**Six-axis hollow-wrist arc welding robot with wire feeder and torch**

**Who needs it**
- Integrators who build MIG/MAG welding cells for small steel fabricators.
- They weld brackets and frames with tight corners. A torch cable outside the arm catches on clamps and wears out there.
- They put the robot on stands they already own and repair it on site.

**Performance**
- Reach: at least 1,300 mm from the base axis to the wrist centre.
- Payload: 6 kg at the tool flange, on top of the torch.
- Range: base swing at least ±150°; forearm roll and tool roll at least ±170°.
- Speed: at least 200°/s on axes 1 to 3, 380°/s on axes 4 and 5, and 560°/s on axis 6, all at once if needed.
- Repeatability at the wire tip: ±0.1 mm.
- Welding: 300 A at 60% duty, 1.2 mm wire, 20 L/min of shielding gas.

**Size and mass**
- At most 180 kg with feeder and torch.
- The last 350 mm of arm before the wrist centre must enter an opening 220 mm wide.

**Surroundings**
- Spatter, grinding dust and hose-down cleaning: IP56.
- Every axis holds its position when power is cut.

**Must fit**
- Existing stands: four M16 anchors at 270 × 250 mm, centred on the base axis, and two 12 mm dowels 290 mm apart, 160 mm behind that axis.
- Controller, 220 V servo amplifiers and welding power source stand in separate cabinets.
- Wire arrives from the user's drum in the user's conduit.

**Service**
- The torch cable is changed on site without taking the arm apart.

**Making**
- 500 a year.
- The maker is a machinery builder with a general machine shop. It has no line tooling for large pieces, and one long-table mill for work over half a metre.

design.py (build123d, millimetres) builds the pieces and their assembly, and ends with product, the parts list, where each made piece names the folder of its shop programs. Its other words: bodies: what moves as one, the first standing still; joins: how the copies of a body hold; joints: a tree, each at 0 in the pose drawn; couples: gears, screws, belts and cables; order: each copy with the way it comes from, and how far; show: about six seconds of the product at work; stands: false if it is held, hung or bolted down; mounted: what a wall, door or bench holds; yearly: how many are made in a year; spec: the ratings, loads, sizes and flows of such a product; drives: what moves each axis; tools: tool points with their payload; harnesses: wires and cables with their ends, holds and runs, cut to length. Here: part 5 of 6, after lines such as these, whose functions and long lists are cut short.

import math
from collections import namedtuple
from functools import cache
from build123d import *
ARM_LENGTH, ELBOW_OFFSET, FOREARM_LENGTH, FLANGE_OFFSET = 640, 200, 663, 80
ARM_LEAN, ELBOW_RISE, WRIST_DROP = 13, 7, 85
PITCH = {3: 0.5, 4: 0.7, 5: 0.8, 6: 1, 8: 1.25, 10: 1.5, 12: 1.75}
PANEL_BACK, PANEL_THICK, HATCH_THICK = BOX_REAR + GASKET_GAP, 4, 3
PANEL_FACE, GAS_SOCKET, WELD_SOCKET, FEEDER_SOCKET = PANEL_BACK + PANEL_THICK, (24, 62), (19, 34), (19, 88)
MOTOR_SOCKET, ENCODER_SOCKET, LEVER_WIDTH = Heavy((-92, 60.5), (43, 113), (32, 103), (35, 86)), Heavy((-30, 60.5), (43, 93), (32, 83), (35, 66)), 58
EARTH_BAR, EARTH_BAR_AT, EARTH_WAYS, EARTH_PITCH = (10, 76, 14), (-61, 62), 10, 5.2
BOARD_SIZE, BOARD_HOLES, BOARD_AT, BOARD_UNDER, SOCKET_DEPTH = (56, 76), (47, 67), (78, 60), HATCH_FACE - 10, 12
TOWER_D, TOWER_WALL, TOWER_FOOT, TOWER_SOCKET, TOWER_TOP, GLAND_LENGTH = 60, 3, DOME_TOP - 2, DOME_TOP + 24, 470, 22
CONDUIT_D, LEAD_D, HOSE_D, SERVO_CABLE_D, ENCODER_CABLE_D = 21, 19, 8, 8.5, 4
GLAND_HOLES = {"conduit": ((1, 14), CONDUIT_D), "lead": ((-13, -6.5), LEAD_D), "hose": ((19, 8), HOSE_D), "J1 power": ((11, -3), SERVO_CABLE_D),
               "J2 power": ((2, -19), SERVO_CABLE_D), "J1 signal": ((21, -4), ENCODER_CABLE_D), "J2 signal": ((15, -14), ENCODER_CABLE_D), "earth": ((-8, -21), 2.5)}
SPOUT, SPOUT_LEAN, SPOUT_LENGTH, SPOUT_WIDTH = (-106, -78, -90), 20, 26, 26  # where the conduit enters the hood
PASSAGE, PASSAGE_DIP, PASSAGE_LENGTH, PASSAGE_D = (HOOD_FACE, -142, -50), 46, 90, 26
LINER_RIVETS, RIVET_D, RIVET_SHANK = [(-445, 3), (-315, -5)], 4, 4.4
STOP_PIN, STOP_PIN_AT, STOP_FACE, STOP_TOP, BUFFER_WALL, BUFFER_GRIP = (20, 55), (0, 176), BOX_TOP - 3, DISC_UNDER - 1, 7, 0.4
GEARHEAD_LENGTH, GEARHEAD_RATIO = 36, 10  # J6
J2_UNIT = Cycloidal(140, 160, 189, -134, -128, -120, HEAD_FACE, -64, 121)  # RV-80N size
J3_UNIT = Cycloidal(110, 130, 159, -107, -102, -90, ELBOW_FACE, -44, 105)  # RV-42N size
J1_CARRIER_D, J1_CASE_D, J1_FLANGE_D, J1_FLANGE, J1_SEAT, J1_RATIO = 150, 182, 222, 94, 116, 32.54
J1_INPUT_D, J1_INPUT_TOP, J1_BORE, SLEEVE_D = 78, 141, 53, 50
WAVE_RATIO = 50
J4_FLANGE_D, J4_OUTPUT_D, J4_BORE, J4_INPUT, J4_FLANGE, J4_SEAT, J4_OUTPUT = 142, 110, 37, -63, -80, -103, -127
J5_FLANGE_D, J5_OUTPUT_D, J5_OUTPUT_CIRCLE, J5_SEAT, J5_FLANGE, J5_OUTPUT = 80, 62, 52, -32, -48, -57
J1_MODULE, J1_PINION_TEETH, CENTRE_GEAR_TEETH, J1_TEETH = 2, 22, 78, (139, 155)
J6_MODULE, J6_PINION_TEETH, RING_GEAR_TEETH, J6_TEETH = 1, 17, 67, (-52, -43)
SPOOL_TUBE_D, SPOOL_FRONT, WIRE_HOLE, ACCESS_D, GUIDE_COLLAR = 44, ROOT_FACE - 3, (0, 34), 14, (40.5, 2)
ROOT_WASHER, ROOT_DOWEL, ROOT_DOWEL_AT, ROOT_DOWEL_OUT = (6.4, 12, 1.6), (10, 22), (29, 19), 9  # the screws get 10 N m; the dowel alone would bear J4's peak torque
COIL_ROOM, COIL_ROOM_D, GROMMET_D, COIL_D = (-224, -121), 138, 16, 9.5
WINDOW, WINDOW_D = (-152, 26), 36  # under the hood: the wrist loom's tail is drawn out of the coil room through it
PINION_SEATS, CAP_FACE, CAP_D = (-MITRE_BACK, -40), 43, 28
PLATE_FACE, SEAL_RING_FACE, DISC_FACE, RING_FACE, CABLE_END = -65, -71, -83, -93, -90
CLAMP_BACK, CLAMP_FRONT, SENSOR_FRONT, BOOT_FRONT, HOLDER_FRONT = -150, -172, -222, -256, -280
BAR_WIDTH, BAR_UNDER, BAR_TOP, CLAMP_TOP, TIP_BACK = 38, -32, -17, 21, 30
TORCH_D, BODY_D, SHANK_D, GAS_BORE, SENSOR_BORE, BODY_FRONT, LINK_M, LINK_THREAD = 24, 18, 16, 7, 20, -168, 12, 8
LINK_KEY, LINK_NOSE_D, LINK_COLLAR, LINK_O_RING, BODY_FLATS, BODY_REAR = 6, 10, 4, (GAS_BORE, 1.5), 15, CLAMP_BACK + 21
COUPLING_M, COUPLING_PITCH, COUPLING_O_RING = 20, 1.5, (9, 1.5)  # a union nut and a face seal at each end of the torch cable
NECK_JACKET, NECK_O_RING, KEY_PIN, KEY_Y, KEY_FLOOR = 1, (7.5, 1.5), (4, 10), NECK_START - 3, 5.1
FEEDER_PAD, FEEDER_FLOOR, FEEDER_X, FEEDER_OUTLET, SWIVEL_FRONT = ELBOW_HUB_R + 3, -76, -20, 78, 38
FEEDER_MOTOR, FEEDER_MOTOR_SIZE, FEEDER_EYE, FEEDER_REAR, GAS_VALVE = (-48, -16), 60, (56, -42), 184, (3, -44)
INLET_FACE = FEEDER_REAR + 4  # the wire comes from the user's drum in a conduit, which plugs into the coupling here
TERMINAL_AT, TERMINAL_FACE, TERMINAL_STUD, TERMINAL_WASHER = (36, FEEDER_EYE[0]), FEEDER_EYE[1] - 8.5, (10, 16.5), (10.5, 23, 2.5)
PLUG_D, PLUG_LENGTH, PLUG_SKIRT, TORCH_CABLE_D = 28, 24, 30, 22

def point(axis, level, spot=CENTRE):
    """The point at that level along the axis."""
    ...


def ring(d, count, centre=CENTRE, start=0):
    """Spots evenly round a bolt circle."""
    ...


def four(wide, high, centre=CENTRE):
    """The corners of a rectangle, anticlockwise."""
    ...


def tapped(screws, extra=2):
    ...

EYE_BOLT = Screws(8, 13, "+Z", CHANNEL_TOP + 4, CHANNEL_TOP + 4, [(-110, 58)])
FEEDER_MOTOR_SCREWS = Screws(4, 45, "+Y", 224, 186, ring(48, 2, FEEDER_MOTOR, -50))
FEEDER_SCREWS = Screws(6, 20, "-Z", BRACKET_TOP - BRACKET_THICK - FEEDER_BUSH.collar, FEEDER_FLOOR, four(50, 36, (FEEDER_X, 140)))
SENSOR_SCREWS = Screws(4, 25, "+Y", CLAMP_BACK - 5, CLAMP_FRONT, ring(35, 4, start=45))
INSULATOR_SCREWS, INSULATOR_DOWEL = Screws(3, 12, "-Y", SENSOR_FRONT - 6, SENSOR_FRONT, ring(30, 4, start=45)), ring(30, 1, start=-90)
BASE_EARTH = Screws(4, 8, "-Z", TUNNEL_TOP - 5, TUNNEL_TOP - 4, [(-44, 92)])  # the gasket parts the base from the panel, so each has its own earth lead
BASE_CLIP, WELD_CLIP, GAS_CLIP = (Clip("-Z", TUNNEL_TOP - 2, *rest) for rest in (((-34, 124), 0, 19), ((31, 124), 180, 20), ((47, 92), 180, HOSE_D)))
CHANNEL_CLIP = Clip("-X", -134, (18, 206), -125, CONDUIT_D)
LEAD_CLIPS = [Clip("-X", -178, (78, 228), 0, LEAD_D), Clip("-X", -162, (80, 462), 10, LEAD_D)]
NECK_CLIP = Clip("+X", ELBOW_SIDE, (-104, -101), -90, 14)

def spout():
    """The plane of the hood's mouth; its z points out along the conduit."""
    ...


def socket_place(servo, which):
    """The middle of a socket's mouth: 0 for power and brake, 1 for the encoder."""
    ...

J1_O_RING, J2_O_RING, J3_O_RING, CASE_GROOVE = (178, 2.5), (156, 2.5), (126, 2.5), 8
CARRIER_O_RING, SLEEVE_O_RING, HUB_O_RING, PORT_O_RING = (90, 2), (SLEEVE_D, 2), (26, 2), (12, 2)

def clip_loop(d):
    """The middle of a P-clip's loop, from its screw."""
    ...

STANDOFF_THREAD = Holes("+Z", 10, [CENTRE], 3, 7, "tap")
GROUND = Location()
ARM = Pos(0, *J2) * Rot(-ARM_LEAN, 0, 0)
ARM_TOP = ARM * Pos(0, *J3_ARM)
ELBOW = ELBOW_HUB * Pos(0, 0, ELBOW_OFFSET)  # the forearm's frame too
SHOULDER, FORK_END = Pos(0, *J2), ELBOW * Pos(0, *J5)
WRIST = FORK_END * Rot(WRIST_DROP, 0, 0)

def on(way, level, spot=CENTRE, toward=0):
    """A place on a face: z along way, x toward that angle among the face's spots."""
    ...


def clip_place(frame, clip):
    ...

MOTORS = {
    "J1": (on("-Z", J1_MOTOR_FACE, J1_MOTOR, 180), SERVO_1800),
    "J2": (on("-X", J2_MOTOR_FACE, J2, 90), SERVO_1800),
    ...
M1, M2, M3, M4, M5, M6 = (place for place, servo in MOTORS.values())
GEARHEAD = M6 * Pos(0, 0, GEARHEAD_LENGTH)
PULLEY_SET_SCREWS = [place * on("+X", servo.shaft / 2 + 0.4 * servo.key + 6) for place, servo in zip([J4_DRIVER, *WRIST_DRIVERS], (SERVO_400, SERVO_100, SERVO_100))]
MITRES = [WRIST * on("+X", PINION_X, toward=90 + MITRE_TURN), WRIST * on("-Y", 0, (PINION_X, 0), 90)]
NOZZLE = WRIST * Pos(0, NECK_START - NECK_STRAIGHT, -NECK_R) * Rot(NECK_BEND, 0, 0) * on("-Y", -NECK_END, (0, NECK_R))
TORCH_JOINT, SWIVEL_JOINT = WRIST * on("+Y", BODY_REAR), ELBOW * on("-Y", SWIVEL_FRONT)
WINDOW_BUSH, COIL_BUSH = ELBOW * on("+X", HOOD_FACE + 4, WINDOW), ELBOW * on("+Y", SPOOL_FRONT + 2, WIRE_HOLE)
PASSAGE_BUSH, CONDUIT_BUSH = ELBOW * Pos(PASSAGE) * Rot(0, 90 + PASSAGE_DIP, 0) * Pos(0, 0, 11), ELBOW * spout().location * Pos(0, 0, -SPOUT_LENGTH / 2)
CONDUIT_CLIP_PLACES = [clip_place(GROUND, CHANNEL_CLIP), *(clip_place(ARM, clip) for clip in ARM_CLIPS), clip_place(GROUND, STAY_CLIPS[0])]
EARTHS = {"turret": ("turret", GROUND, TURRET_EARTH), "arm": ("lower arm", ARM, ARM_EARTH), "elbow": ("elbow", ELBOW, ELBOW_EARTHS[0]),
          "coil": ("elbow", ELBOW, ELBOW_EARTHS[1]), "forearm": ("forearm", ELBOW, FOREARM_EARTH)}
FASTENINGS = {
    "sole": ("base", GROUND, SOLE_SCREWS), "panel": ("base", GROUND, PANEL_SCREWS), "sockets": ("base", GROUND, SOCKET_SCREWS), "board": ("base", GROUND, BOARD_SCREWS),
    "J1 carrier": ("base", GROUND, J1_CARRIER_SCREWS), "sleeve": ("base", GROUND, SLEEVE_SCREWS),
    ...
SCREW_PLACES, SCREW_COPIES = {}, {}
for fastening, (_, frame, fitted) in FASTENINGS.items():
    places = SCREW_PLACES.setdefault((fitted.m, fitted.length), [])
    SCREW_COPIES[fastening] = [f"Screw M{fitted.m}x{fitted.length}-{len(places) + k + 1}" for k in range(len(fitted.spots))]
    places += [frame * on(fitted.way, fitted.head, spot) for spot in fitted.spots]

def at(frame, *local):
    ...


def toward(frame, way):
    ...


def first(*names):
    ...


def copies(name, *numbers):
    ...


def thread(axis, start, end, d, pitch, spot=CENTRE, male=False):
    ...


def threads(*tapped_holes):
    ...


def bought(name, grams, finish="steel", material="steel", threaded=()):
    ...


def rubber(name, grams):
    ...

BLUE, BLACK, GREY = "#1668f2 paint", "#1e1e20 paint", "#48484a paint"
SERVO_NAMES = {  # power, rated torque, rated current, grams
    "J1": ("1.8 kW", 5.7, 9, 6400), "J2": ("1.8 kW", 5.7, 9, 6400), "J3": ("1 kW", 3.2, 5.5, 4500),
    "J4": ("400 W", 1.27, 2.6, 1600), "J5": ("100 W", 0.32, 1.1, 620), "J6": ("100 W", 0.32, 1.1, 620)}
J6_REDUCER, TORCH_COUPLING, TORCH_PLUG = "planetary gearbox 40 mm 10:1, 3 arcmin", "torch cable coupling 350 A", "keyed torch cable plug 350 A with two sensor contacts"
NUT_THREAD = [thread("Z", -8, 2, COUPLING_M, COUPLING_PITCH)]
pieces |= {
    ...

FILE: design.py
    **{f"{name} O-ring": {"bought": "ORING {}x{}".format(*size)} for name, size in (
        ("J1", J1_O_RING), ("J2", J2_O_RING), ("J3", J3_O_RING), ("Carrier", CARRIER_O_RING), ("Sleeve", SLEEVE_O_RING), ("Hub", HUB_O_RING), ("Port", PORT_O_RING), ("Neck", NECK_O_RING),
        ("Link", LINK_O_RING), ("Coupling", COUPLING_O_RING))},
    **{name: {"bought": f"ISO4026 {size}", "finish": "blackened steel"}
       for name, size in (("Grease plug", "M8x8"), ("Shoulder plug", "M8x8"), ("Wrist grease plug", "M6x10"), ("Pulley set screw", "M4x6"), ("Torch set screw", "M8x8"))},
    "Sealing cap": rubber(f"sealing cap {CAP_D}x5 NBR", 5), "Access plug": rubber(f"rubber hole plug {ACCESS_D}", 1), "Coil bush": rubber(f"split rubber cable bush {GROMMET_D}", 2),
    "Core plug": rubber("rubber hole plug 52", 12), "Lead grommet": rubber("cable grommet for a 25 hole", 4), "Blind grommet": rubber("blind grommet for a 25 hole", 4),
    "Tower gland": rubber("slit eight-hole rubber gland insert 54", 45), "Passage bush": rubber(f"split rubber cable bush {PASSAGE_D}", 6), "Window bush": rubber(f"split rubber cable bush {WINDOW_D}", 14),
    "Push rivet": rubber(f"push-in rubber rivet 90 Shore A for a {RIVET_D} hole", 0.3), "Conduit bush": rubber("split square rubber entry grommet for conduit 17", 14),
    "Standoff": bought("blind self-clinching standoff M3x10", 0.7, "zinc steel", threaded=threads(STANDOFF_THREAD)),
    "Tool dowel": bought("insulating glass-epoxy dowel pin 4 x 16", 0.4, "green plastic", "FR4"), "Sensor dowel": {"bought": "ISO8734 3x10"}, "Key pin": {"bought": "ISO8734 4x10"},
    "Power link": bought("flexible insulated torch power link 400 A with gas bore, M12 ends with hexagon sockets", 55, "black rubber", "copper",
                         [thread("Y", level, level + way * LINK_THREAD, LINK_M, PITCH[LINK_M], male=True) for level, way in ((BODY_FRONT, 1), (SENSOR_FRONT, -1))]),
    "Neck sleeve": bought("glass-braided silicone insulating sleeve 12x1", 5, "black rubber", "silicone") | {"flexible": True},
    "Tool bush": bought("insulating cup bush M4", 0.2, "black plastic", "PPS-GF40"), "Feeder bush": bought("insulating collared bush M6", 0.5, "black plastic", "PPS-GF40"),
    "Neck liner": bought("steel spiral neck liner 1.6x4 with nipple", 20) | {"flexible": True},
    "Earth screw": {"bought": "ISO4762 M4x8", "finish": "zinc steel"}, "Base earth screw": {"bought": "ISO4762 M4x8", "finish": "zinc steel"},
    "Earth lock washer": bought("serrated lock washer DIN 6798 A 4.3", 0.2, "zinc steel"), "Earth bar": bought(f"push-in earth bar, {EARTH_WAYS} ways, 0.14 to 2.5 mm2", 30, "nickel", "brass"),
    "Link earth screw": {"bought": "ISO4762 M6x10", "finish": "zinc steel"}, "Link earth washer": bought("serrated lock washer DIN 6798 A 6.4", 0.4, "zinc steel"),
    "Eye bolt": bought("eye bolt DIN 580 M8", 50, BLUE, threaded=[thread("Z", 0, -EYE_BOLT.length, 8, 1.25, male=True)]),
    "Stop pin": {"bought": "ISO8734 {}x{}".format(*STOP_PIN)}, "Root dowel": {"bought": "ISO8734 {}x{}".format(*ROOT_DOWEL)},
    "Root washer": bought("hardened washer {}x{}x{}, 300 HV".format(*ROOT_WASHER), 1), "Spool cap": rubber("flush counterbore cap for M5, 90 Shore A", 0.25),
    **{f"{name} clip": bought(f"rubber-lined P-clip DIN 3016 {clip.d} mm", clip.d, "zinc steel")
       for name, clip in (("Trunk", BASE_CLIP), ("Weld", WELD_CLIP), ("Conduit", CHANNEL_CLIP), ("Lead", LEAD_CLIPS[0]), ("Small", GAS_CLIP), ("Neck", NECK_CLIP))},
    "Motor socket": bought("heavy-duty modular bulkhead connector 16B, 9 pins 40 A and 24 pins 10 A, 250 V, leading PE with two terminals, male", 240, "grey paint", "aluminium"),
    "Encoder socket": bought("heavy-duty bulkhead connector 10B, 42 pins + PE, female", 170, "grey paint", "aluminium"),
    "Wire feeder": bought("four-roll wire feeder with worm gear, gas passage and M10 brass welding terminal", 1700, "#3e3e40 paint", "aluminium",
                          [*threads(tapped(FEEDER_SCREWS), tapped(FEEDER_MOTOR_SCREWS)), thread("Y", FEEDER_REAR, FEEDER_REAR - 10, 10, 1, GAS_VALVE), thread("Y", INLET_FACE, INLET_FACE - 10, 10, 1),
                           thread("Y", FEEDER_OUTLET, FEEDER_OUTLET + 14, 20, 1.5), thread("Z", TERMINAL_FACE, TERMINAL_FACE + TERMINAL_STUD[1], 10, PITCH[10], TERMINAL_AT, True)]),
    "Cable swivel": bought("rotating torch power connector 400 A with gas passage and two slip rings", 210, "nickel", "brass",
                           [thread("Y", FEEDER_OUTLET, FEEDER_OUTLET + 12, 20, 1.5, male=True), thread("Y", SWIVEL_FRONT + 11, SWIVEL_FRONT, COUPLING_M, COUPLING_PITCH, male=True)]),
    "Inlet coupling": bought("insulated quick coupling for wire conduit, M10x1", 35, "black plastic", "brass", [thread("Y", INLET_FACE, INLET_FACE - 8, 10, 1, male=True)]),
    "Welding lug": bought("tubular crimp lug 70 mm2 M10", 38, "nickel", "copper"), "Terminal nut": {"bought": "ISO4032 M10", "finish": "zinc steel"},
    "Terminal washer": bought("conical washer DIN 6796 10", 6, "zinc steel"),  # drawn flat, as it is when tight
    "Terminal boot": bought("push-on insulating boot for an M10 nut", 14, "#8c8c8e plastic", "silicone"),
    "Feeder motor": bought("DC disc motor 24 V 60 W with tachometer", 600, "#b8b8ba paint"),
    "Gas valve": bought("cartridge gas solenoid valve 24 V, normally closed", 90, "#7c7c7e paint", "brass", [thread("Y", FEEDER_REAR, FEEDER_REAR - 8, 10, 1, GAS_VALVE, True)]),
    "Torch cable end": bought(TORCH_COUPLING, 110, "black plastic", "brass"), "Torch cable nut": bought(TORCH_COUPLING, 45, "copper", "brass", NUT_THREAD),
    "Torch cable plug": bought(TORCH_PLUG, 80, "black plastic", "brass"), "Torch plug nut": bought(TORCH_PLUG, 26, "black plastic", "brass", NUT_THREAD),

    "Shock sensor": bought("hollow torch shock sensor with a normally closed switch, 24 V, M8 socket", 240, "#e4e4e6 paint", "aluminium", threads(tapped(SENSOR_SCREWS), tapped(INSULATOR_SCREWS))),
    "Contact tip": bought("contact tip M6 for 1.2 wire", 13, "copper", "copper", [thread("Z", 38, TIP_BACK, 6, 1, male=True)]),
    "Gas nozzle": bought("insulated gas nozzle M12x1", 55, "#dcdcde paint", "copper", [thread("Z", 6, 18, 12, 1)])}


def motor_case(axis):
    return first(f"{axis} stator", f"{axis} brake", f"{axis} encoder")


TOOL_BUSHES, FEEDER_BUSHES = copies("Tool bush", 1, 2, 3, 4, 5), copies("Feeder bush", 1, 2, 3, 4)
SPOOL_CAPS, ROOT_WASHERS = (copies(name, *range(1, 9)) for name in ("Spool cap", "Root washer"))
RIVETS = copies("Push rivet", 1, 2, 3, 4)
bodies = {
    "base": [],
    "turret": [*first("Turret", "J1 reducer case", "Centre bearing outer", "Sleeve seal", "Channel plate", "Channel lid", "Lead grommet", "Blind grommet", "Eye bolt", "J2 reducer case",
                      "Input seal", "Conduit clip", "J1 O-ring", "J2 O-ring", "Cable tower", "Tower gland", "Shoulder plug", "Cable stay"), "Eye bolt-2", "Conduit clip-4", "Lead clip-3",
               *copies("Grease plug", 2, 3), *motor_case("J1"), *motor_case("J2")],
    "J1 input": first("J1 reducer input", "Centre gear", "Centre bearing inner"), "J1 rotor": first("J1 rotor", "J1 pinion", "Pinion washer"),
    "lower arm": [*first("Lower arm", "J2 reducer output", "J3 reducer output"), *copies("Horn buffer", 1, 2), *copies("Small clip", 1, 2), *copies("Hub O-ring", 1, 2),
                  *copies("Port O-ring", 1, 2), *copies("Core plug", 1, 2), *copies("Grease plug", 4, 5), *copies("Conduit clip", 2, 3), *copies("Lead clip", 1, 2)],
    "J2 rotor": first("J2 rotor", "J2 reducer input"),
    "elbow": [*first("Elbow housing", "J3 reducer case", "J3 motor guard", "Hood", "Window bush", "J4 reducer case", "J4 belt", "Belt cover", "Guard seal", "Root bearing outer",
                     "Feeder bracket", "Wire feeder", "Feeder motor", "Gas valve", "Cable swivel", "Feeder insulator", "J3 O-ring", "Hood gasket", "Belt cover gasket", "Conduit bush", "Passage bush"),
              *first("Inlet coupling", "Welding lug", "Terminal washer", "Terminal nut", "Terminal boot", "Torch cable plug", "Torch plug nut", "Swivel cover"), "Coupling O-ring-2",
              "Input seal-2", "Grease plug-6", "Small clip-3", "Neck clip-1", *FEEDER_BUSHES, *motor_case("J3"), *motor_case("J4")],
    "J3 rotor": first("J3 rotor", "J3 reducer input"),
    "forearm": [*first("Forearm", "J4 reducer output", "J4 spool", "Guard tube", "Cable guide", "Root bearing inner", "Left cover", "Right cover", "J6 gearhead case", "J5 belt", "J6 belt",
                       "J5 carrier", "J5 retainer", "J5 seal", "J5 reducer output", "Cheek bearing outer", "J5 bearing outer", "Coil bush", "Root dowel"),
                *copies("Side gasket", 1, 2), *copies("Access plug", 1, 2), *copies("Motor plate", 1, 2), *SPOOL_CAPS, *ROOT_WASHERS, *copies("Fork liner", 1, 2), *RIVETS, *motor_case("J5"), *motor_case("J6")],
    "J4 input": first("J4 wave generator", "J4 pulley"), "J4 rotor": first("J4 rotor", "J4 motor pulley", "Pulley set screw"),
    "wrist": [*first("Wrist body", "J5 reducer case", "Wrist grease plug", "Sealing cap", "Bevel cartridge", "Cheek bearing inner", "Bearing plate", "J6 bearing outer", "Seal ring", "J6 seal",
                     "Bore seal", "Small bearing outer", "Cross bearing outer"), *copies("Pinion bearing outer", 1, 2)],
    "J5 input": first("J5 wave generator", "J5 pulley", "J5 bearing inner", "Small bearing inner"), "J5 rotor": ["J5 rotor-1", "Wrist motor pulley-1", "Pulley set screw-2"],
    "flange": [*first("Tool flange", "J6 ring gear", "J6 bearing inner", "Tool dowel", "Insulating disc", "Torch bracket", "Torch set screw", "Torch body", "Body insulator",
                      "Torch cable end", "Torch cable nut", "Shock sensor", "Power link", "Neck insulator", "Torch boot", "Neck holder", "Key pin", "Neck O-ring", "Swan neck",
                      "Neck sleeve", "Neck liner", "Tip holder", "Contact tip", "Gas nozzle", "Coupling O-ring", "Joint sleeve", "Holder cover"), *copies("Sensor dowel", 1, 2), *copies("Link O-ring", 1, 2), *TOOL_BUSHES],
    "J6 pinion": ["J6 pinion-1", "Pinion spacer-1", "Mitre gear-2", "Mitre washer-2", "Mitre shim-2", *copies("Pinion bearing inner", 1, 2)],
    "J6 cross shaft": first("J6 pulley shaft", "Mitre gear", "Mitre washer", "Mitre shim", "Cross bearing inner"),
    "J6 gearhead": ["J6 gearhead output-1", "Wrist motor pulley-2", "Pulley set screw-3"], "J6 rotor": first("J6 rotor", "J6 gearhead sun")}
for fastening, (body, _, _) in FASTENINGS.items():
    bodies[body] += SCREW_COPIES[fastening]
EARTH_COPIES = {link: [f"Link earth washer-{k}", f"Link earth screw-{k}"] for k, link in enumerate(EARTHS, 1)}
for link, (body, _, _) in EARTHS.items():
    bodies[body] += EARTH_COPIES[link]

# Shaft seals, caps and the access plugs are sold some 0.3 over their bores, and drawn as fitted
joins = [[*first(a, b), "press"] for a, b in (
    ("Sleeve seal", "Turret"), ("Centre bearing inner", "Centre gear"), ("Input seal", "Turret"), ("Window bush", "Elbow housing"), ("Coil bush", "J4 spool"),
    ("Guard seal", "Belt cover"), ("Guard tube", "J4 spool"), ("Root bearing outer", "Elbow housing"), ("Root bearing inner", "J4 spool"), ("J5 seal", "J5 carrier"),
    ("J5 bearing inner", "J5 pulley"), ("Small bearing outer", "Wrist body"), ("Cross bearing outer", "Bevel cartridge"), ("Bore seal", "Wrist body"),
    ("Cheek bearing inner", "Bevel cartridge"), ("Sealing cap", "Wrist body"), ("J6 seal", "Seal ring"), ("Tool dowel", "Tool flange"),
    ("Torch body", "Body insulator"), ("Neck holder", "Neck insulator"), ("Key pin", "Neck holder"), ("Torch boot", "Neck insulator"),
    ("Tower gland", "Cable tower"), ("Stop pin", "Base"), ("J1 buffer", "Stop pin"), ("Passage bush", "Elbow housing"), ("Conduit bush", "Hood"),
    ("Root dowel", "J4 spool"), ("Terminal boot", "Terminal nut"),
    ("Joint sleeve", "Torch cable nut"), ("Swivel cover", "Cable swivel"), ("Holder cover", "Neck holder"))]
joins += [[cap, "J4 spool-1", "press"] for cap in SPOOL_CAPS]
joins += [["Cable tower-1", "Turret-1", "glue"], ["Input seal-2", "Elbow housing-1", "press"]]
joins += [["Tip holder-1", "Swan neck-1", "solder"]]  # silver-brazed by torch, as soft solder would melt there
joins += [[outer, "Wrist body-1", "press"] for outer in copies("Pinion bearing outer", 1, 2)]
joins += [["Mitre gear-1", "J6 pulley shaft-1", "glue"], ["Mitre gear-2", "J6 pinion-1", "glue"]]  # retaining compound fills the play at the flats
joins += [[plug, "Forearm-1", "press"] for plug in copies("Access plug", 1, 2) + RIVETS]
joins += [[buffer, "Lower arm-1", "press"] for buffer in copies("Horn buffer", 1, 2)]
joins += [[dowel, "Shock sensor-1", "press"] for dowel in copies("Sensor dowel", 1, 2)]
joins += [[post, "Battery hatch-1", "crimp"] for post in copies("Standoff", 1, 2, 3, 4)]  # clinched: the sheet flows into their undercuts


def hinge(name, carrier, body, frame, way, limits=None, drawn_at=0):
    joint = {"name": name, "type": "hinge", "on": carrier, "moves": body, "at": at(frame, 0, 0, 0), "axis": toward(frame, way)}
    return joint | ({"range": [limit - drawn_at for limit in limits]} if limits else {})


joints = [
    hinge("J1", "base", "turret", Pos(0, 0, J1_FLANGE), "+Z", (-168, 168)),
    hinge("J2", "turret", "lower arm", ARM * Pos(J2_UNIT.seat, 0, 0), "-X", (-50, 170), 90 + ARM_LEAN),
    hinge("J3", "lower arm", "elbow", ARM_TOP * Pos(J3_UNIT.seat, 0, 0), "-X", (-78, 150), ELBOW_RISE),
    hinge("J4", "elbow", "forearm", ELBOW * Pos(0, J4_SEAT, 0), "-Y", (-190, 190)),
    hinge("J5", "forearm", "wrist", FORK_END, "-X", (-110, 130), -WRIST_DROP),
    hinge("J6", "wrist", "flange", WRIST * Pos(0, PLATE_FACE + 4, 0), "-Y", (-190, 190)),
    *(hinge(body, carrier, body, frame, way) for body, carrier, frame, way in (
        ("J1 input", "turret", Pos(0, 0, J1_INPUT_TOP), "+Z"), ("J1 rotor", "turret", M1, "-Z"), ("J2 rotor", "turret", M2, "+Z"), ("J3 rotor", "elbow", M3, "+Z"),
        ("J4 input", "elbow", ELBOW * Pos(0, J4_FLANGE, 0), "-Y"), ("J4 rotor", "elbow", M4, "-Z"),
        ("J5 input", "forearm", FORK_END * Pos(J5_FLANGE, 0, 0), "-X"), ("J5 rotor", "forearm", M5, "+Z"),
        ("J6 pinion", "wrist", MITRES[1], "+Z"), ("J6 cross shaft", "wrist", MITRES[0], "+Z"), ("J6 gearhead", "forearm", GEARHEAD, "+Z"), ("J6 rotor", "forearm", M6, "+Z")))]


def couple(follows, drive, between, **how):
    return {"follows": follows, "drive": drive, "between": between, **how}


couples = [
    couple("J1 input", "J1", first("J1 reducer input", "J1 reducer carrier"), ratio=-J1_RATIO, unit=True),
    couple("J1 rotor", "J1 input", first("J1 pinion", "Centre gear"), ratio=-CENTRE_GEAR_TEETH / J1_PINION_TEETH),
    couple("J2 rotor", "J2", first("J2 reducer input", "J2 reducer output"), ratio=J2_UNIT.ratio, unit=True),
    couple("J3 rotor", "J3", first("J3 reducer input", "J3 reducer output"), ratio=-J3_UNIT.ratio, unit=True),
    couple("J4 input", "J4", first("J4 wave generator", "J4 reducer output"), ratio=-WAVE_RATIO, unit=True),
    couple("J4 rotor", "J4 input", first("J4 motor pulley", "J4 pulley"), belt="J4 belt-1"),
    couple("J5 input", "J5", first("J5 wave generator", "J5 reducer case"), ratio=-WAVE_RATIO, unit=True),
    couple("J5 rotor", "J5 input", first("Wrist motor pulley", "J5 pulley"), belt="J5 belt-1"),
    couple("J6 pinion", "J6", first("J6 pinion", "J6 ring gear"), ratio=-RING_GEAR_TEETH / J6_PINION_TEETH),
    couple("J6 cross shaft", "J6 pinion", copies("Mitre gear", 1, 2), ratio=-1),
    couple("J6 gearhead", "J6 cross shaft", ["Wrist motor pulley-2", "J6 pulley shaft-1"], belt="J6 belt-1"),  # the belt also runs when J5 tilts, which the controller takes out of J6
    couple("J6 rotor", "J6 gearhead", first("J6 gearhead sun", "J6 gearhead output"), ratio=GEARHEAD_RATIO, unit=True)]

# Torque at the joint: the motor's x the ratio x the gearing's efficiency, or the gearing's own limit if that is less.
# Ratios in all: J1 115, J2 121, J3 105, J4 77, J5 78, J6 53; the motors then reach 4,000 to 5,600 rpm. The amplifier limits J6 to what the mitre gears' shafts bear.
drives = [{"joint": axis, "by": first(f"{axis} stator", f"{axis} rotor"), "rated": rated, "peak": peak, "speed": speed, "brake": True, **more}
          for axis, rated, peak, speed, more in (("J1", 490, 1225, 230, {}), ("J2", 585, 1750, 230, {}), ("J3", 285, 855, 230, {}),
                                                 ("J4", 65, 195, 430, {}), ("J5", 16, 34, 430, {}), ("J6", 8, 12, 630, {"with": "J5"}))]


# ---------------------------------------------------------------- order of assembly
def put(what, frame=None, way="+Z", travel=120, **more):
    names = [what] if isinstance(what, str) else what
    step = {"put": [name if name[0] == "@" or name.rpartition("-")[2].isdigit() else f"{name}-1" for name in names], **more}
    return step | ({"from": toward(frame, way), "travel": travel} if frame else {})


def fasten(name, clear=5):
    _, frame, screws = FASTENINGS[name]
    return put(SCREW_COPIES[name], frame, screws.way, screws.length + clear)


def earth(link):
    _, frame, screw = EARTHS[link]
    return [put(copy, frame, screw.way, 20) for copy in EARTH_COPIES[link]]


def group(name, *steps):
    return {"group": name, "steps": list(steps)}


def motor(axis):
    return [*motor_case(axis), f"{axis} rotor"]


def both_rings(name, n=1):
    return [f"{name} bearing inner-{n}", f"{name} bearing outer-{n}"]


def belt(axis):
    return put(f"{axis} belt", in_place="wound")  # an endless belt: it is flexed over the pulleys with the motor slid in, then tensioned


# The flanges of the J1 and J4 motors, the bearing plate, the seal ring and the cartridge go on with liquid gasket
order = [
    put("Base"), put("Earth lock washer-1", GROUND, "-Z"), put("Base earth screw", GROUND, "-Z", 15), put("Stop pin", GROUND), put("J1 buffer", GROUND), put("Grease plug-1", GROUND, "+X", 20),
    group("J1 gearing", put(["J1 reducer carrier", "J1 reducer case", "J1 reducer input"]), put("Centre gear", GROUND), fasten("centre gear"),
          put(both_rings("Centre"), GROUND), put(["Carrier O-ring", "Port O-ring-3"], GROUND, "-Z"), put("J1 O-ring", GROUND)),
    group("turret", put("Turret"), put("Sleeve seal", GROUND, "-Z"), put("@J1 gearing", GROUND, "-Z"), fasten("J1 case"), put("Grease plug-2", GROUND, travel=20),
          put("Grease plug-3", GROUND, "+X", 20), *earth("turret")),
    put("@turret", GROUND), fasten("J1 carrier"), put("Sleeve O-ring", GROUND, "-Z"), put("J1 sleeve", GROUND, "-Z", 200), fasten("sleeve"),
    group("J1 motor", put(motor("J1")), put("J1 pinion", GROUND, "-Z"), put("Pinion washer", GROUND, "-Z"), fasten("J1 pinion")),
    put("@J1 motor", GROUND, travel=420), fasten("J1 motor"), put([*copies("Eye bolt", 1, 2), "Shoulder plug"], GROUND, travel=30),
    *(step for axis, place in (("J2", M2), ("J3", M3)) for step in (
        group(f"{axis} gearing", put([f"{axis} reducer case", f"{axis} reducer output"]), put(f"{axis} O-ring", place, "-Z")),
        group(f"{axis} motor", put(motor(axis)), put(f"{axis} reducer input", place), fasten(f"{axis} input")))),
    put("Input seal-1", GROUND, "+X", 220), put("@J2 gearing", GROUND, "-X"), fasten("J2 case"),
    put("@J2 motor", GROUND, "+X", 260), fasten("J2 motor"), put("Cable tower", GROUND), put("Tower gland", GROUND), put(["Hub O-ring-1", "Port O-ring-1"], GROUND, "-X"),
    group("stay", put("Cable stay"), put(["Conduit clip-4", "Lead clip-3"], GROUND, "-X"), fasten("stay clip 0"), fasten("stay clip 1")), put("@stay", GROUND), fasten("stay"),
    group("lower arm", put("Lower arm"), *earth("arm"), put(copies("Horn buffer", 1, 2), ARM, "+X"), put(copies("Grease plug", 4, 5), ARM, "-X"),
          put(copies("Lead clip", 1, 2), ARM, "-X"), put([*copies("Conduit clip", 2, 3), *copies("Small clip", 1, 2)], ARM, "+X"), *(fasten(f"arm clip {k}") for k in range(6))),
    put("@lower arm", ARM, "-X"), fasten("J2 hub"),
    group("J4 gearing", put(["J4 reducer case", "J4 reducer output", "J4 wave generator"]), put("J4 spool", ELBOW, "-Y"), fasten("spool"), put([*SPOOL_CAPS, "Root dowel"], ELBOW, "-Y"),
          put("J4 pulley", ELBOW, "+Y"), fasten("J4 pulley"), put("Guard tube", ELBOW, "+Y"), put("Coil bush", ELBOW, "-Y")),
    group("belt cover", put("Belt cover"), put("Guard seal", ELBOW, "+Y")),
    group("elbow", put("Elbow housing"), put("Input seal-2", ELBOW, "+X"), put("@J3 gearing", ELBOW, "-X"), fasten("J3 case"),
          put(["Hub O-ring-2", "Port O-ring-2"], ELBOW, "-X"), put(["Neck clip", "Grease plug-6"], ELBOW, "+X"), fasten("neck clip"),
          put("@J3 motor", ELBOW, "+X", 160), fasten("J3 motor"), put("J3 motor guard", ELBOW, "+X"), fasten("guard"),
          put("@J4 gearing", ELBOW, "+Y", 200), fasten("J4 case"), put(both_rings("Root"), ELBOW, "-Y"), put(motor("J4"), ELBOW, "-Y", 220), fasten("J4 motor"),
          put("J4 motor pulley", ELBOW, "+Y"), put("Pulley set screw-1", PULLEY_SET_SCREWS[0], travel=20), belt("J4"),
          put("Belt cover gasket", ELBOW, "+Y"), put("@belt cover", ELBOW, "+Y"), fasten("belt cover"),
          put("Passage bush", PASSAGE_BUSH, "-Z", 50), put("Window bush", ELBOW, "-X"), *earth("elbow"), *earth("coil"), fasten("hub boss")),
    put("@elbow", ELBOW, "+X"), fasten("J3 hub"),
    group("forearm", put("Forearm"), put(copies("Fork liner", 1, 2), ELBOW, "-Z"), put(RIVETS[:2], ELBOW, "-X", 20), put(RIVETS[2:], ELBOW, "+X", 20),
          put("Cable guide", ELBOW, "+Y", 220), *earth("forearm")),
    put("@forearm", ELBOW, "-Y"), put(ROOT_WASHERS, ELBOW, "-Y", 20), fasten("root"), put(copies("Access plug", 1, 2), ELBOW, "-Y", 300),
    group("flange", put("Bearing plate"), put(both_rings("J6"), WRIST, "-Y"), put("J6 ring gear", WRIST, "+Y"), put("Seal ring", WRIST, "-Y"), fasten("seal ring"),
          put("J6 seal", WRIST, "-Y"), put("Tool flange", WRIST, "-Y"), fasten("flange"), put("Tool dowel", WRIST, "-Y")),
    group("wrist", put("Wrist body"), put("Bore seal", WRIST, "-Y"), put(both_rings("Small"), WRIST, "-X"),
          put(both_rings("Pinion", 1), WRIST, "+Y"), put("Pinion spacer", WRIST, "-Y"), put(both_rings("Pinion", 2), WRIST, "-Y"), put("J6 pinion", WRIST, "-Y"),
          put("Mitre shim-2", WRIST, "+Y"), put("Mitre gear-2", WRIST, "+Y"), put("Mitre washer-2", WRIST, "+Y"), fasten("second mitre"), put("Sealing cap", WRIST, "+Y"),
          put("@flange", WRIST, "-Y"), fasten("bearing plate"), put("Wrist grease plug", WRIST),
          put(["J5 reducer case", "J5 reducer output", "J5 wave generator"], WRIST, "-X"), fasten("J5 case")),
    put("@wrist", WRIST, "-Y", 160), put("J5 carrier", ELBOW, "-X"), fasten("J5 carrier"), fasten("J5 output"), put("J5 seal", ELBOW, "-X"),
    group("J5 input", put("J5 pulley"), put("J5 retainer", ELBOW, "+X"), put(both_rings("J5"), ELBOW, "+X")), put("@J5 input", ELBOW, "-X"), fasten("J5 retainer"), fasten("J5 pulley"),
    group("cartridge", put("Bevel cartridge"), put(both_rings("Cheek"), WRIST, "-X"), put(both_rings("Cross"), WRIST, "-X"),
          put("J6 pulley shaft", WRIST, "+X"), put("Mitre shim-1", WRIST, "-X"), put("Mitre gear-1", WRIST, "-X"), put("Mitre washer-1", WRIST, "-X"), fasten("first mitre")),
    put("@cartridge", WRIST, "+X"), fasten("cartridge"),
    group("J5 motor", put(motor("J5")), put("Motor plate-1", ELBOW, "-X"), fasten("J5 motor"), put("Wrist motor pulley-1", ELBOW, "-X"), put("Pulley set screw-2", PULLEY_SET_SCREWS[1])),
    put("@J5 motor", ELBOW, "-X"), fasten("J5 plate"), belt("J5"),
    group("J6 motor", put(["J6 gearhead case", "J6 gearhead output", "J6 gearhead sun"]), put("Motor plate-2", ELBOW, "+X"), fasten("gearhead"),
          put(motor("J6"), ELBOW, "-X"), fasten("J6 motor"), put("Wrist motor pulley-2", ELBOW, "+X"), put("Pulley set screw-3", PULLEY_SET_SCREWS[2])),
    put("@J6 motor", ELBOW, "+X", 160), fasten("J6 plate"), belt("J6"),
    group("swivel", put("Cable swivel"), put("Swivel cover", ELBOW, "+Y")),
    group("feeder", put("Feeder bracket"), put("Feeder insulator", ELBOW), put("Wire feeder", ELBOW), put(FEEDER_BUSHES, ELBOW, "-Z", 20), fasten("feeder"),
          put("Small clip-3", ELBOW, "+Y"), fasten("bracket clip"), put(["Gas valve", "Inlet coupling"], ELBOW, "+Y"), put("Feeder motor", ELBOW, "+Y"), fasten("feeder motor"),
          put("@swivel", ELBOW, "-Y")),
    put("@feeder", ELBOW, "+Y"), fasten("feeder bracket"),
    put("Insulating disc", WRIST, "-Y"), put("Torch bracket", WRIST, "-Y"), put(TOOL_BUSHES, WRIST, "-Y"), fasten("tool"),
    group("neck", put("Swan neck"), put("Tip holder", NOZZLE), put("Neck sleeve", in_place="threaded"), put("Contact tip", NOZZLE), put("Gas nozzle", NOZZLE)),
    group("torch body", put("Torch body"), put("Body insulator", WRIST, "-Y"), put("Link O-ring-2", WRIST, "-Y")),
    group("torch", put("Shock sensor"), put("Sensor dowel-1", WRIST, "+Y"), put("Sensor dowel-2", WRIST, "-Y"), put("Neck insulator", WRIST, "-Y"), fasten("insulator"),
          put("Torch boot", WRIST, "-Y"), put("Neck holder", WRIST, "-Y"), put("Key pin", WRIST), put("Link O-ring-1", WRIST, "+Y"), put("Power link", WRIST, "+Y"), put("@torch body", WRIST, "+Y"),
          put("Neck O-ring", WRIST, "-Y"), put("@neck", WRIST, "-Y"), fasten("neck"), put("Holder cover", in_place="threaded"), put("Neck liner", in_place="threaded")),
    put("@torch", WRIST, "-Y"), fasten("sensor", 12), put("Torch set screw", WRIST),
    # The finished torch cable goes in from the wrist, plug first, through the cable guide and the guard tube.
    group("cable plug", put(["Torch cable plug", "Torch plug nut"]), put("Coupling O-ring-2", ELBOW, "+Y")), put("@cable plug", ELBOW, "-Y", FOREARM_LENGTH + 120),
    group("cable end", put(["Torch cable end", "Torch cable nut"]), put("Coupling O-ring-1", WRIST, "-Y"), put("Joint sleeve", WRIST, "-Y")), put("@cable end", WRIST, "+Y", 220),
    put("Welding lug", path=[[length * v for v in toward(ELBOW, way)] for way, length in (("+Z", TERMINAL_STUD[1] + 0.2), ("+X", 70))]),
    *(put(name, ELBOW, travel=30) for name in ("Terminal washer", "Terminal nut", "Terminal boot")),
    put(["Trunk clip", "Weld clip", "Small clip-4"], GROUND, "-Z"), *(fasten(f"base clip {k}") for k in range(3)), put("Conduit clip-1", GROUND, "-X"), fasten("channel clip"),
    group("channel plate", put("Channel plate"), put(["Lead grommet", "Blind grommet"], GROUND, "-X")), put("@channel plate", GROUND, "-X"), fasten("channel"),
    group("panel", put("Connector panel"), put(["Motor socket", "Encoder socket"], GROUND, "+Y"), fasten("sockets"),
          put(["Welding socket", "Feeder socket", "Gas union"], GROUND, "+Y"), put(["Welding socket nut", "Feeder socket nut", "Gas union nut"], GROUND, "-Y"),
          put(copies("Earth lock washer", 2, 3), GROUND, "-Y"), put("Earth bar", GROUND, "-Y"), put(copies("Earth screw", 1, 2), GROUND, "-Y", 20), put("Panel gasket", GROUND, "-Y")),
    group("hatch", put("Battery hatch"), put(copies("Standoff", 1, 2, 3, 4), GROUND, "+Y"), put("Hatch gasket", GROUND, "-Y"), put("Battery board", GROUND, "-Y"), fasten("board")),
    put("@panel", GROUND, "+Y"), fasten("panel"), put("@hatch", GROUND, "+Y"), fasten("hatch"),
    put("Sole gasket", GROUND, "-Z"), put("Sole plate", GROUND, "-Z"), fasten("sole"), put("Channel lid", GROUND), fasten("lid"),
    put(copies("Core plug", 1, 2), ARM, "+X"), group("hood", put("Hood"), put("Conduit bush", CONDUIT_BUSH)), put("Hood gasket", ELBOW, "-X"), put("@hood", ELBOW, "-X"), fasten("hood"),
    put("Side gasket-2", ELBOW, "-X"), put("Right cover", ELBOW, "-X"), fasten("right cover"), put("Side gasket-1", ELBOW, "+X"), put("Left cover", ELBOW, "+X"), fasten("left cover")]


# ---------------------------------------------------------------- wiring
# Rails; controller, amplifiers, stop circuit and power source stand in their own cabinets, which fuse each rail and whose leads end at the base's panel:
#   220 V three-phase from six amplifiers: J1 and J2 9 A, J3 5.5 A, J4 2.6 A, J5 and J6 1.1 A; motor socket to each motor's power plug.
#   24 V for the six brakes, 0.8 A each at most, from the stop relays; same socket and plugs. Either stop channel cuts the amplifiers and drops the brakes.
#   5 V, 0.15 A each, and a data pair for the six encoders; encoder socket to each encoder's plug. Each has a screened cable of its own.
#   3.6 V, 0.2 mA, from the battery board, on a third pair of each encoder's cable, for the turn counts; a resistor limits a short to 25 mA.
#   24 V from the power source: feeder motor 2.5 A, gas valve 0.3 A, tachometer, shock sensor; feeder socket to the feeder, and on along the torch cable.
#   12 to 36 V welding current, 350 A at 60% duty (271 A without end), on four cores in a loom of their own; welding socket to the feeder's terminal, and on to the torch.
#   Earth: the motor socket's leading contact feeds the base and the earth bar. From the bar each motor has its earth core, and turret, lower arm and elbow a 2.5 mm2 lead each;
#     1.5 mm2 goes on from elbow to forearm, 0.04 ohm in all.
# Single wires lie only inside the castings, the tower and the conduit. Each plug in the open seals on the jacket of one cable.
def hold(copy, place, *local, way="+Z"):
    return {"by": copy, "at": at(place, *local), "along": toward(place, way)}


def fork(frame, *local, way):
    return {"at": at(frame, *local), "along": toward(frame, way)}


def end(copy, by, place, **more):
    return {"on": f"{copy}-1", "by": by, "at": at(place, 0, 0, 0), "out": toward(place, "+Z"), "row": toward(place, "+X"), **more}


def contacts(copy, by, place, spots, **more):
    return end(copy, by, place, pins={str(k + 1): at(place, *spot, 0) for k, spot in enumerate(spots)}, **more)


def behind_panel(spot):
    return on("-Y", PANEL_FACE - SOCKET_DEPTH, spot)


def through(frame, *points):
    return [at(frame, *p) for p in points]


def inline(by, place, other):
    """One half of a plug pair that lies under the hood."""
    return {"body": "elbow", "by": by, "at": at(place, 0, 0, 0), "out": toward(place, "+Z"), "row": toward(place, "+X"), "mates": other}


def strip(body, frame, *local, way):
    """Where a cable's jacket ends, sealed with adhesive shrink tube, and its cores go on."""
    return {"by": "strip", "body": body, **fork(frame, *local, way=way)}


def earth_ring(link, way, **more):
    _, frame, screw = EARTHS[link]
    return {"on": EARTH_COPIES[link][1], "by": f"ring M{screw.m}", "at": at(frame, *point(screw.way, screw.head, *screw.spots)), "out": toward(frame, way), "row": toward(frame, screw.way), **more}


def encoder_cable(start, finish, cores):
    """Twisted pairs in a screen, whose drain wire has a pin at each end."""
    return {"kind": "3x2x0.14 screened robot cable", "d": ENCODER_CABLE_D, "from": start, "to": finish, "cores": cores}


def covered(cover, *vias):
    return [{"via": via, "cover": cover} for via in vias]


def grid(count, columns, pitch, first_row):
    return [(pitch * (k % columns - (columns - 1) / 2), first_row + pitch * (k // columns)) for k in range(count)]


MOTOR_PINS, WELD_CORES = [*grid(9, 3, 9, -30), *grid(24, 6, 5, 2), *grid(2, 2, 16, 34)], four(7.5, 7.5)  # 40 A contacts, 10 A contacts, PE terminals
MOTOR_LEADS = {  # mm2 of the power cores, diameter of their cable, power plug, encoder plug
    "J1": (1.5, SERVO_CABLE_D, "M23 6", "M12 8"), "J2": (1.5, SERVO_CABLE_D, "M23 6", "M12 8"), "J3": (0.75, 7, "M12 power 6", "M12 8"),
    "J4": (0.34, 6, "M12 power 6", "M8 8"), "J5": (0.25, None, "Micro-Fit 2x3", "JST PHD 2x4"), "J6": (0.25, None, "Micro-Fit 2x3", "JST PHD 2x4")}
FEEDER_NETS = [("FEED+", 2.5), ("FEED-", 2.5), ("TACHO+", 0.02), ("TACHO-", 0.02), ("VALVE+", 0.3), ("VALVE-", 0.3), ("SHOCK+", 0.02), ("SHOCK-", 0.02)]
WELD_CORE, WELD_AMPS = "16 mm2 silicone flex black", 68
POWER_PAIR, SIGNAL_PAIR = (-100, -22), (-114, -18)  # (x, z) of the plug pairs under the hood
PAIR_Y = -146

ends = {
    "motors": contacts("Motor socket", "ferrule", behind_panel(MOTOR_SOCKET.at), MOTOR_PINS),
    "encoders": contacts("Encoder socket", "ferrule", behind_panel(ENCODER_SOCKET.at), grid(30, 5, 5, -12)),
    "earth": contacts("Earth bar", "spring", on("-Y", PANEL_BACK - 1 - EARTH_BAR[2], EARTH_BAR_AT, 90), grid(EARTH_WAYS, EARTH_WAYS, EARTH_PITCH, 0)),
    "turret earth": earth_ring("turret", (0, 0.2, 1)), "arm earth": earth_ring("arm", "+Z"), "elbow earth": earth_ring("elbow", "-Z"),
    "encoder jackets": strip("base", GROUND, -28, 212, 50, way=(0.1, -1, -0.4)), "elbow jackets": strip("elbow", PASSAGE_BUSH, 0, 0, -8, way="+Z"),
    **{f"{axis} jacket": strip("turret", GROUND, *GLAND_HOLES[f"{axis} power"][0], TOWER_TOP - GLAND_LENGTH - 8, way="+Z") for axis in ("J1", "J2")},
    "base earth": {"on": "Base earth screw-1", "by": "ring M4", "at": list(point("Z", BASE_EARTH.head, *BASE_EARTH.spots)), "out": [0, 1, 0], "row": [0, 0, -1]},
    "battery": {"board": "Battery board-1", "ref": "J1"},
    "wrist power": inline("Micro-Fit 2x6", ELBOW * on("+Y", PAIR_Y, POWER_PAIR, 90), "Wrist.power"),
    "wrist signal": inline("Micro-Fit 2x7", ELBOW * on("+Y", PAIR_Y, SIGNAL_PAIR, 90), "Wrist.signal")}
wrist_ends = {"power": inline("Micro-Fit 2x6", ELBOW * on("-Y", PAIR_Y, POWER_PAIR, 90), "Arm.wrist power"),
              "signal": inline("Micro-Fit 2x7", ELBOW * on("-Y", PAIR_Y, SIGNAL_PAIR, 90), "Arm.wrist signal"),
              "elbow earth": earth_ring("coil", "-Z", after=EARTH_COPIES["coil"][1]), "forearm earth": earth_ring("forearm", "+Z", after="@forearm")}
BONDS = [("motors.34", "earth.1"), ("motors.35", "base earth.1"), *((f"earth.{k}", f"{link} earth.1") for k, link in enumerate(("turret", "arm", "elbow"), 8))]
wires, wrist_wires = [["PE", *bond, "2.5 mm2 PTFE flex green-yellow", 0] for bond in BONDS], [["PE", "elbow earth.1", "forearm earth.1", "1.5 mm2 PTFE flex green-yellow", 0]]
cables, wrist_cables, heavy_pins, light_pins = [], [], iter(range(1, 10)), iter(range(10, 34))
for n, (axis, (area, cable_d, power_plug, encoder_plug)) in enumerate(MOTOR_LEADS.items()):
    (place, servo), amps, in_wrist = MOTORS[axis], SERVO_NAMES[axis][2], axis in ("J5", "J6")
    for which, (name, part, plug) in enumerate(((f"{axis} power", "stator", power_plug), (f"{axis} signal", "encoder", encoder_plug))):
        (wrist_ends if in_wrist else ends)[name] = end(f"{axis} {part}", plug, place * Pos(socket_place(servo, which)) * on("+Y", 0), keyed=f"label {axis}")
    onward, second, brake_area = (f"{axis} jacket", "elbow jackets", "wrist power")[n // 2], axis in ("J4", "J6"), min(area, 0.34)
    cores = []
    for k, (name, size, colour, load) in enumerate((("U", area, "red", amps), ("V", area, "white", amps), ("W", area, "black", amps), ("PE", area, "green-yellow", 0),
                                                    ("BRAKE+", brake_area, "orange", 0.8), ("BRAKE-", brake_area, "brown", 0.8)), 1):
        net, source = (name, f"earth.{n + 2}") if name == "PE" else (f"{axis}_{name}", f"motors.{next(heavy_pins if load > 5 else light_pins)}")
        pin, wire = k + 6 * second, f"{size} mm2 PTFE flex {colour}"
        wires.append([net, source, f"{onward}.{pin}", wire, load])
        cores.append([net, str(pin), str(k), f"{colour} {size} mm2", load])
        if in_wrist:
            wrist_wires.append([net, f"power.{pin}", f"{axis} power.{k}", wire, load])
    if not in_wrist:
        cables.append({"kind": f"4x{area}+2x{brake_area} PUR robot cable", "d": cable_d, "from": onward, "to": f"{axis} power", "cores": cores})
    sources = [*(f"encoders.{5 * n + k}" for k in range(1, 6)), *(f"battery.{2 * n + k}" for k in (1, 2))]
    cores = [(f"{axis}_{name}", *rest) for name, *rest in (("5V", "red", 0.15), ("0V", "black", 0.15), ("DATA+", "blue", 0.02), ("DATA-", "violet", 0.02), ("SCREEN", "grey", 0))]
    cores += [("VBAT", "brown", 0.001), ("GND", "white", 0.001)]
    wires += [[net, source, f"encoder jackets.{7 * n + k}", f"0.14 mm2 PTFE flex {colour}", load] for k, (source, (net, colour, load)) in enumerate(zip(sources, cores), 1)]
    pins = [str(k + 7 * (axis == "J6")) for k in range(1, 8)]
    cables.append(encoder_cable("encoder jackets", "wrist signal" if in_wrist else f"{axis} signal", [[net, str(7 * n + k + 1), pins[k], *rest] for k, (net, *rest) in enumerate(cores)]))
    if in_wrist:
        wrist_cables.append(encoder_cable("signal", f"{axis} signal", [[net, pins[k], str(k + 1), *rest] for k, (net, *rest) in enumerate(cores)]))
for angled, frame, way in (("J1 power", GROUND, "+Z"), ("J1 signal", GROUND, "+Z"), ("J2 power", GROUND, (0.3, 0, 1)), ("J3 power", ELBOW, (-0.5, -1, 0)),
                           ("J3 signal", ELBOW, (-1, -0.6, 0)), ("J4 power", ELBOW, "+Y"), ("J4 signal", ELBOW, (-0.5, 1, 0))):
    ends[angled] |= {"exit": toward(frame, way), "row": [round(v, 6) for v in Vector(ends[angled]["out"]).cross(Vector(toward(frame, way)))]}


def clip_holds(name, places, d):
    return {f"{name.lower()}{k + 1}": hold(f"{name} clip-{k + 1}", place, *clip_loop(d), way="+Y") for k, place in enumerate(places)}


GLAND = {name: hold("Tower gland-1", GROUND, *spot, TOWER_TOP - 8) for name, (spot, _) in GLAND_HOLES.items()}
holds = {
    **clip_holds("Trunk", [clip_place(GROUND, BASE_CLIP)], BASE_CLIP.d), **clip_holds("Conduit", CONDUIT_CLIP_PLACES, CHANNEL_CLIP.d),
    **{f"{name} gland": hole for name, hole in GLAND.items() if name not in ("lead", "hose")}, "tee": fork(ARM, -138, 101, 325, way="+Z"),
    "spout": hold("Conduit bush-1", CONDUIT_BUSH, 0, 0, 0) | {"after": "@hood"}, "passage": hold("Passage bush-1", PASSAGE_BUSH, 0, 0, 6),
    "box": fork(GROUND, -16, 160, 31, way="-Y"), "mast": fork(GROUND, 7, -3, TOWER_TOP - 80, way="+Z"),
    "hood": fork(ELBOW * spout().location, 0, 0, -SPOUT_LENGTH - 14, way="-Z"), "neck": fork(ELBOW, 48, -80, -117, way=(0.2, 1, 0)),
    "neck1": hold("Neck clip-1", clip_place(ELBOW, NECK_CLIP), *clip_loop(NECK_CLIP.d), way="+Y")}

COIL = [(41 * math.sin(k * math.pi / 4), WINDOW[0] - 3 * k, 41 * math.cos(k * math.pi / 4)) for k in range(16)]  # two turns round the J4 spool
# The lower arm's earth lead leaves the conduit by a sealed tee
runs = [
    ["motors", 145, [-70, 208, 45], "box"], ["encoders", 36, "encoder jackets", 60, "box"],
    {"via": ["battery", 260, [100, 210, 50], [85, 212, 95], [40, 212, 100], [-5, 222, 92], [-18, 228, 66], "encoder jackets"], "cover": "tape"},
    ["earth", 110, [-50, 205, 42], "box"], ["base earth", 70, "box"], ["box", 37, "trunk1"],
    *covered("sleeve", ["trunk1", 494, [-22, 60, 24], [-22, 12, 24], [-10, -8, 52], [-7, -10, 110], [0, -12, 220], "mast"]),
    ["mast", 78, "conduit gland"], ["mast", 78, "earth gland", 95, [-25, -32, 500], "turret earth"],
    ["mast", 50, "J1 jacket", 22, "J1 power gland", 330, [25, 10, 505], [70, 55, 505], [98, 85, 430], "J1 power"], ["mast", 75, "J1 signal gland", 245, [45, 15, 500], [90, 60, 450], "J1 signal"],
    ["mast", 54, "J2 jacket", 22, "J2 power gland", 205, [32, -30, 510], "J2 power"], ["mast", 75, "J2 signal gland", 190, [42, -10, 500], [95, 0, 450], "J2 signal"],
    ["hood", 85, *through(ELBOW, (-106, -106, -30), (-104, -124, -34)), "elbow jackets"], ["hood", 57, "elbow earth"], ["tee", 70, "arm earth"],
    *covered("shrink", ["elbow jackets", 14, "passage", 169, *through(ELBOW, (-24, -142, -114), (15, -138, -124)), "neck1", 24, "neck"]),
    ["neck", 77, "J3 power"], ["neck", 110, "J3 signal"],
    ["neck", 150, *through(ELBOW, (80, -48, -100)), "J4 power"], ["neck", 190, *through(ELBOW, (70, -56, -106), (84, -90, -86), (86, -140, -68)), "J4 signal"],
    *covered("conduit 17", ["conduit gland", 320, [2, 26, 520], [5, 64, 540], [8, 108, 505], "conduit4", 378, [0, 114, 260], [-35, 118, 208], [-84, 118, 192], [-125, 100, 185], [-144, 65, 176],
                            "conduit1", 592, [-168, -45, 260], [-182, -88, 340], [-180, -92, 440], *through(ARM, (-150, 66, 141)), "conduit2", 91, "tee", 86, "conduit3",
                            432, *through(ARM, (-130, 52, 515), (-150, 14, 600), (-160, -20, 700)), "spout"]),
    ["spout", 28, "hood"], ["hood", 72, "wrist power"], ["hood", 72, "wrist signal"]]

OUTLET, COUPLING = SWIVEL_JOINT * Pos(0, 0, PLUG_LENGTH), WRIST * on("+Y", CABLE_END)
TORCH_CORES = [*ring(15.6, 4, start=45), *ring(16, 2)]
TORCH_CABLE_WAY = [(80, 0), (140, 0), (200, 0), (260, 0), (350, 0), (440, 2), (520, 32), (600, 62), (650, 40), (668, -20)]
harnesses = [
    {"name": "Arm", "after": "@channel plate", "ends": ends, "holds": holds, "runs": runs, "wires": wires, "cables": cables},
    # It is wound on the spool at the bench, and goes into the elbow with the J4 reducer.
    {"name": "Wrist", "after": "Coil bush-1", "ends": wrist_ends, "wires": wrist_wires, "cables": wrist_cables,
     "holds": {"window": hold("Window bush-1", WINDOW_BUSH, 0, 0, 6) | {"after": "Window bush-1"}, "spool": hold("Coil bush-1", COIL_BUSH, 0, 0, 6), "bridge": fork(ELBOW, 0, -272, 34, way="-Y"),
               "tail": fork(WINDOW_BUSH, 0, 0, -8, way="-Z")},
     "runs": [["power", 85, *through(ELBOW, (-104, -180, 4)), "tail"], ["signal", 95, *through(ELBOW, (-112, -182, 6)), "tail"], ["bridge", 45, "J5 power"], ["bridge", 50, "J5 signal"],
              ["elbow earth", 65, *through(ELBOW, (-102, -132, 4)), "tail"], ["bridge", 100, *through(ELBOW, (30, -294, 40), (60, -300, 40)), "forearm earth"],
              *covered("sleeve", ["tail", 14, "window", 615, *through(ELBOW, *COIL), "spool", 31, "bridge"],
                       ["bridge", 180, *through(ELBOW, (30, -292, 36), (48, -330, 38), (30, -364, 42), (2, -364, 49)), "J6 power"],
                       ["bridge", 245, *through(ELBOW, (32, -290, 58), (50, -330, 62), (20, -368, 63), (-40, -370, 60)), "J6 signal"])]},
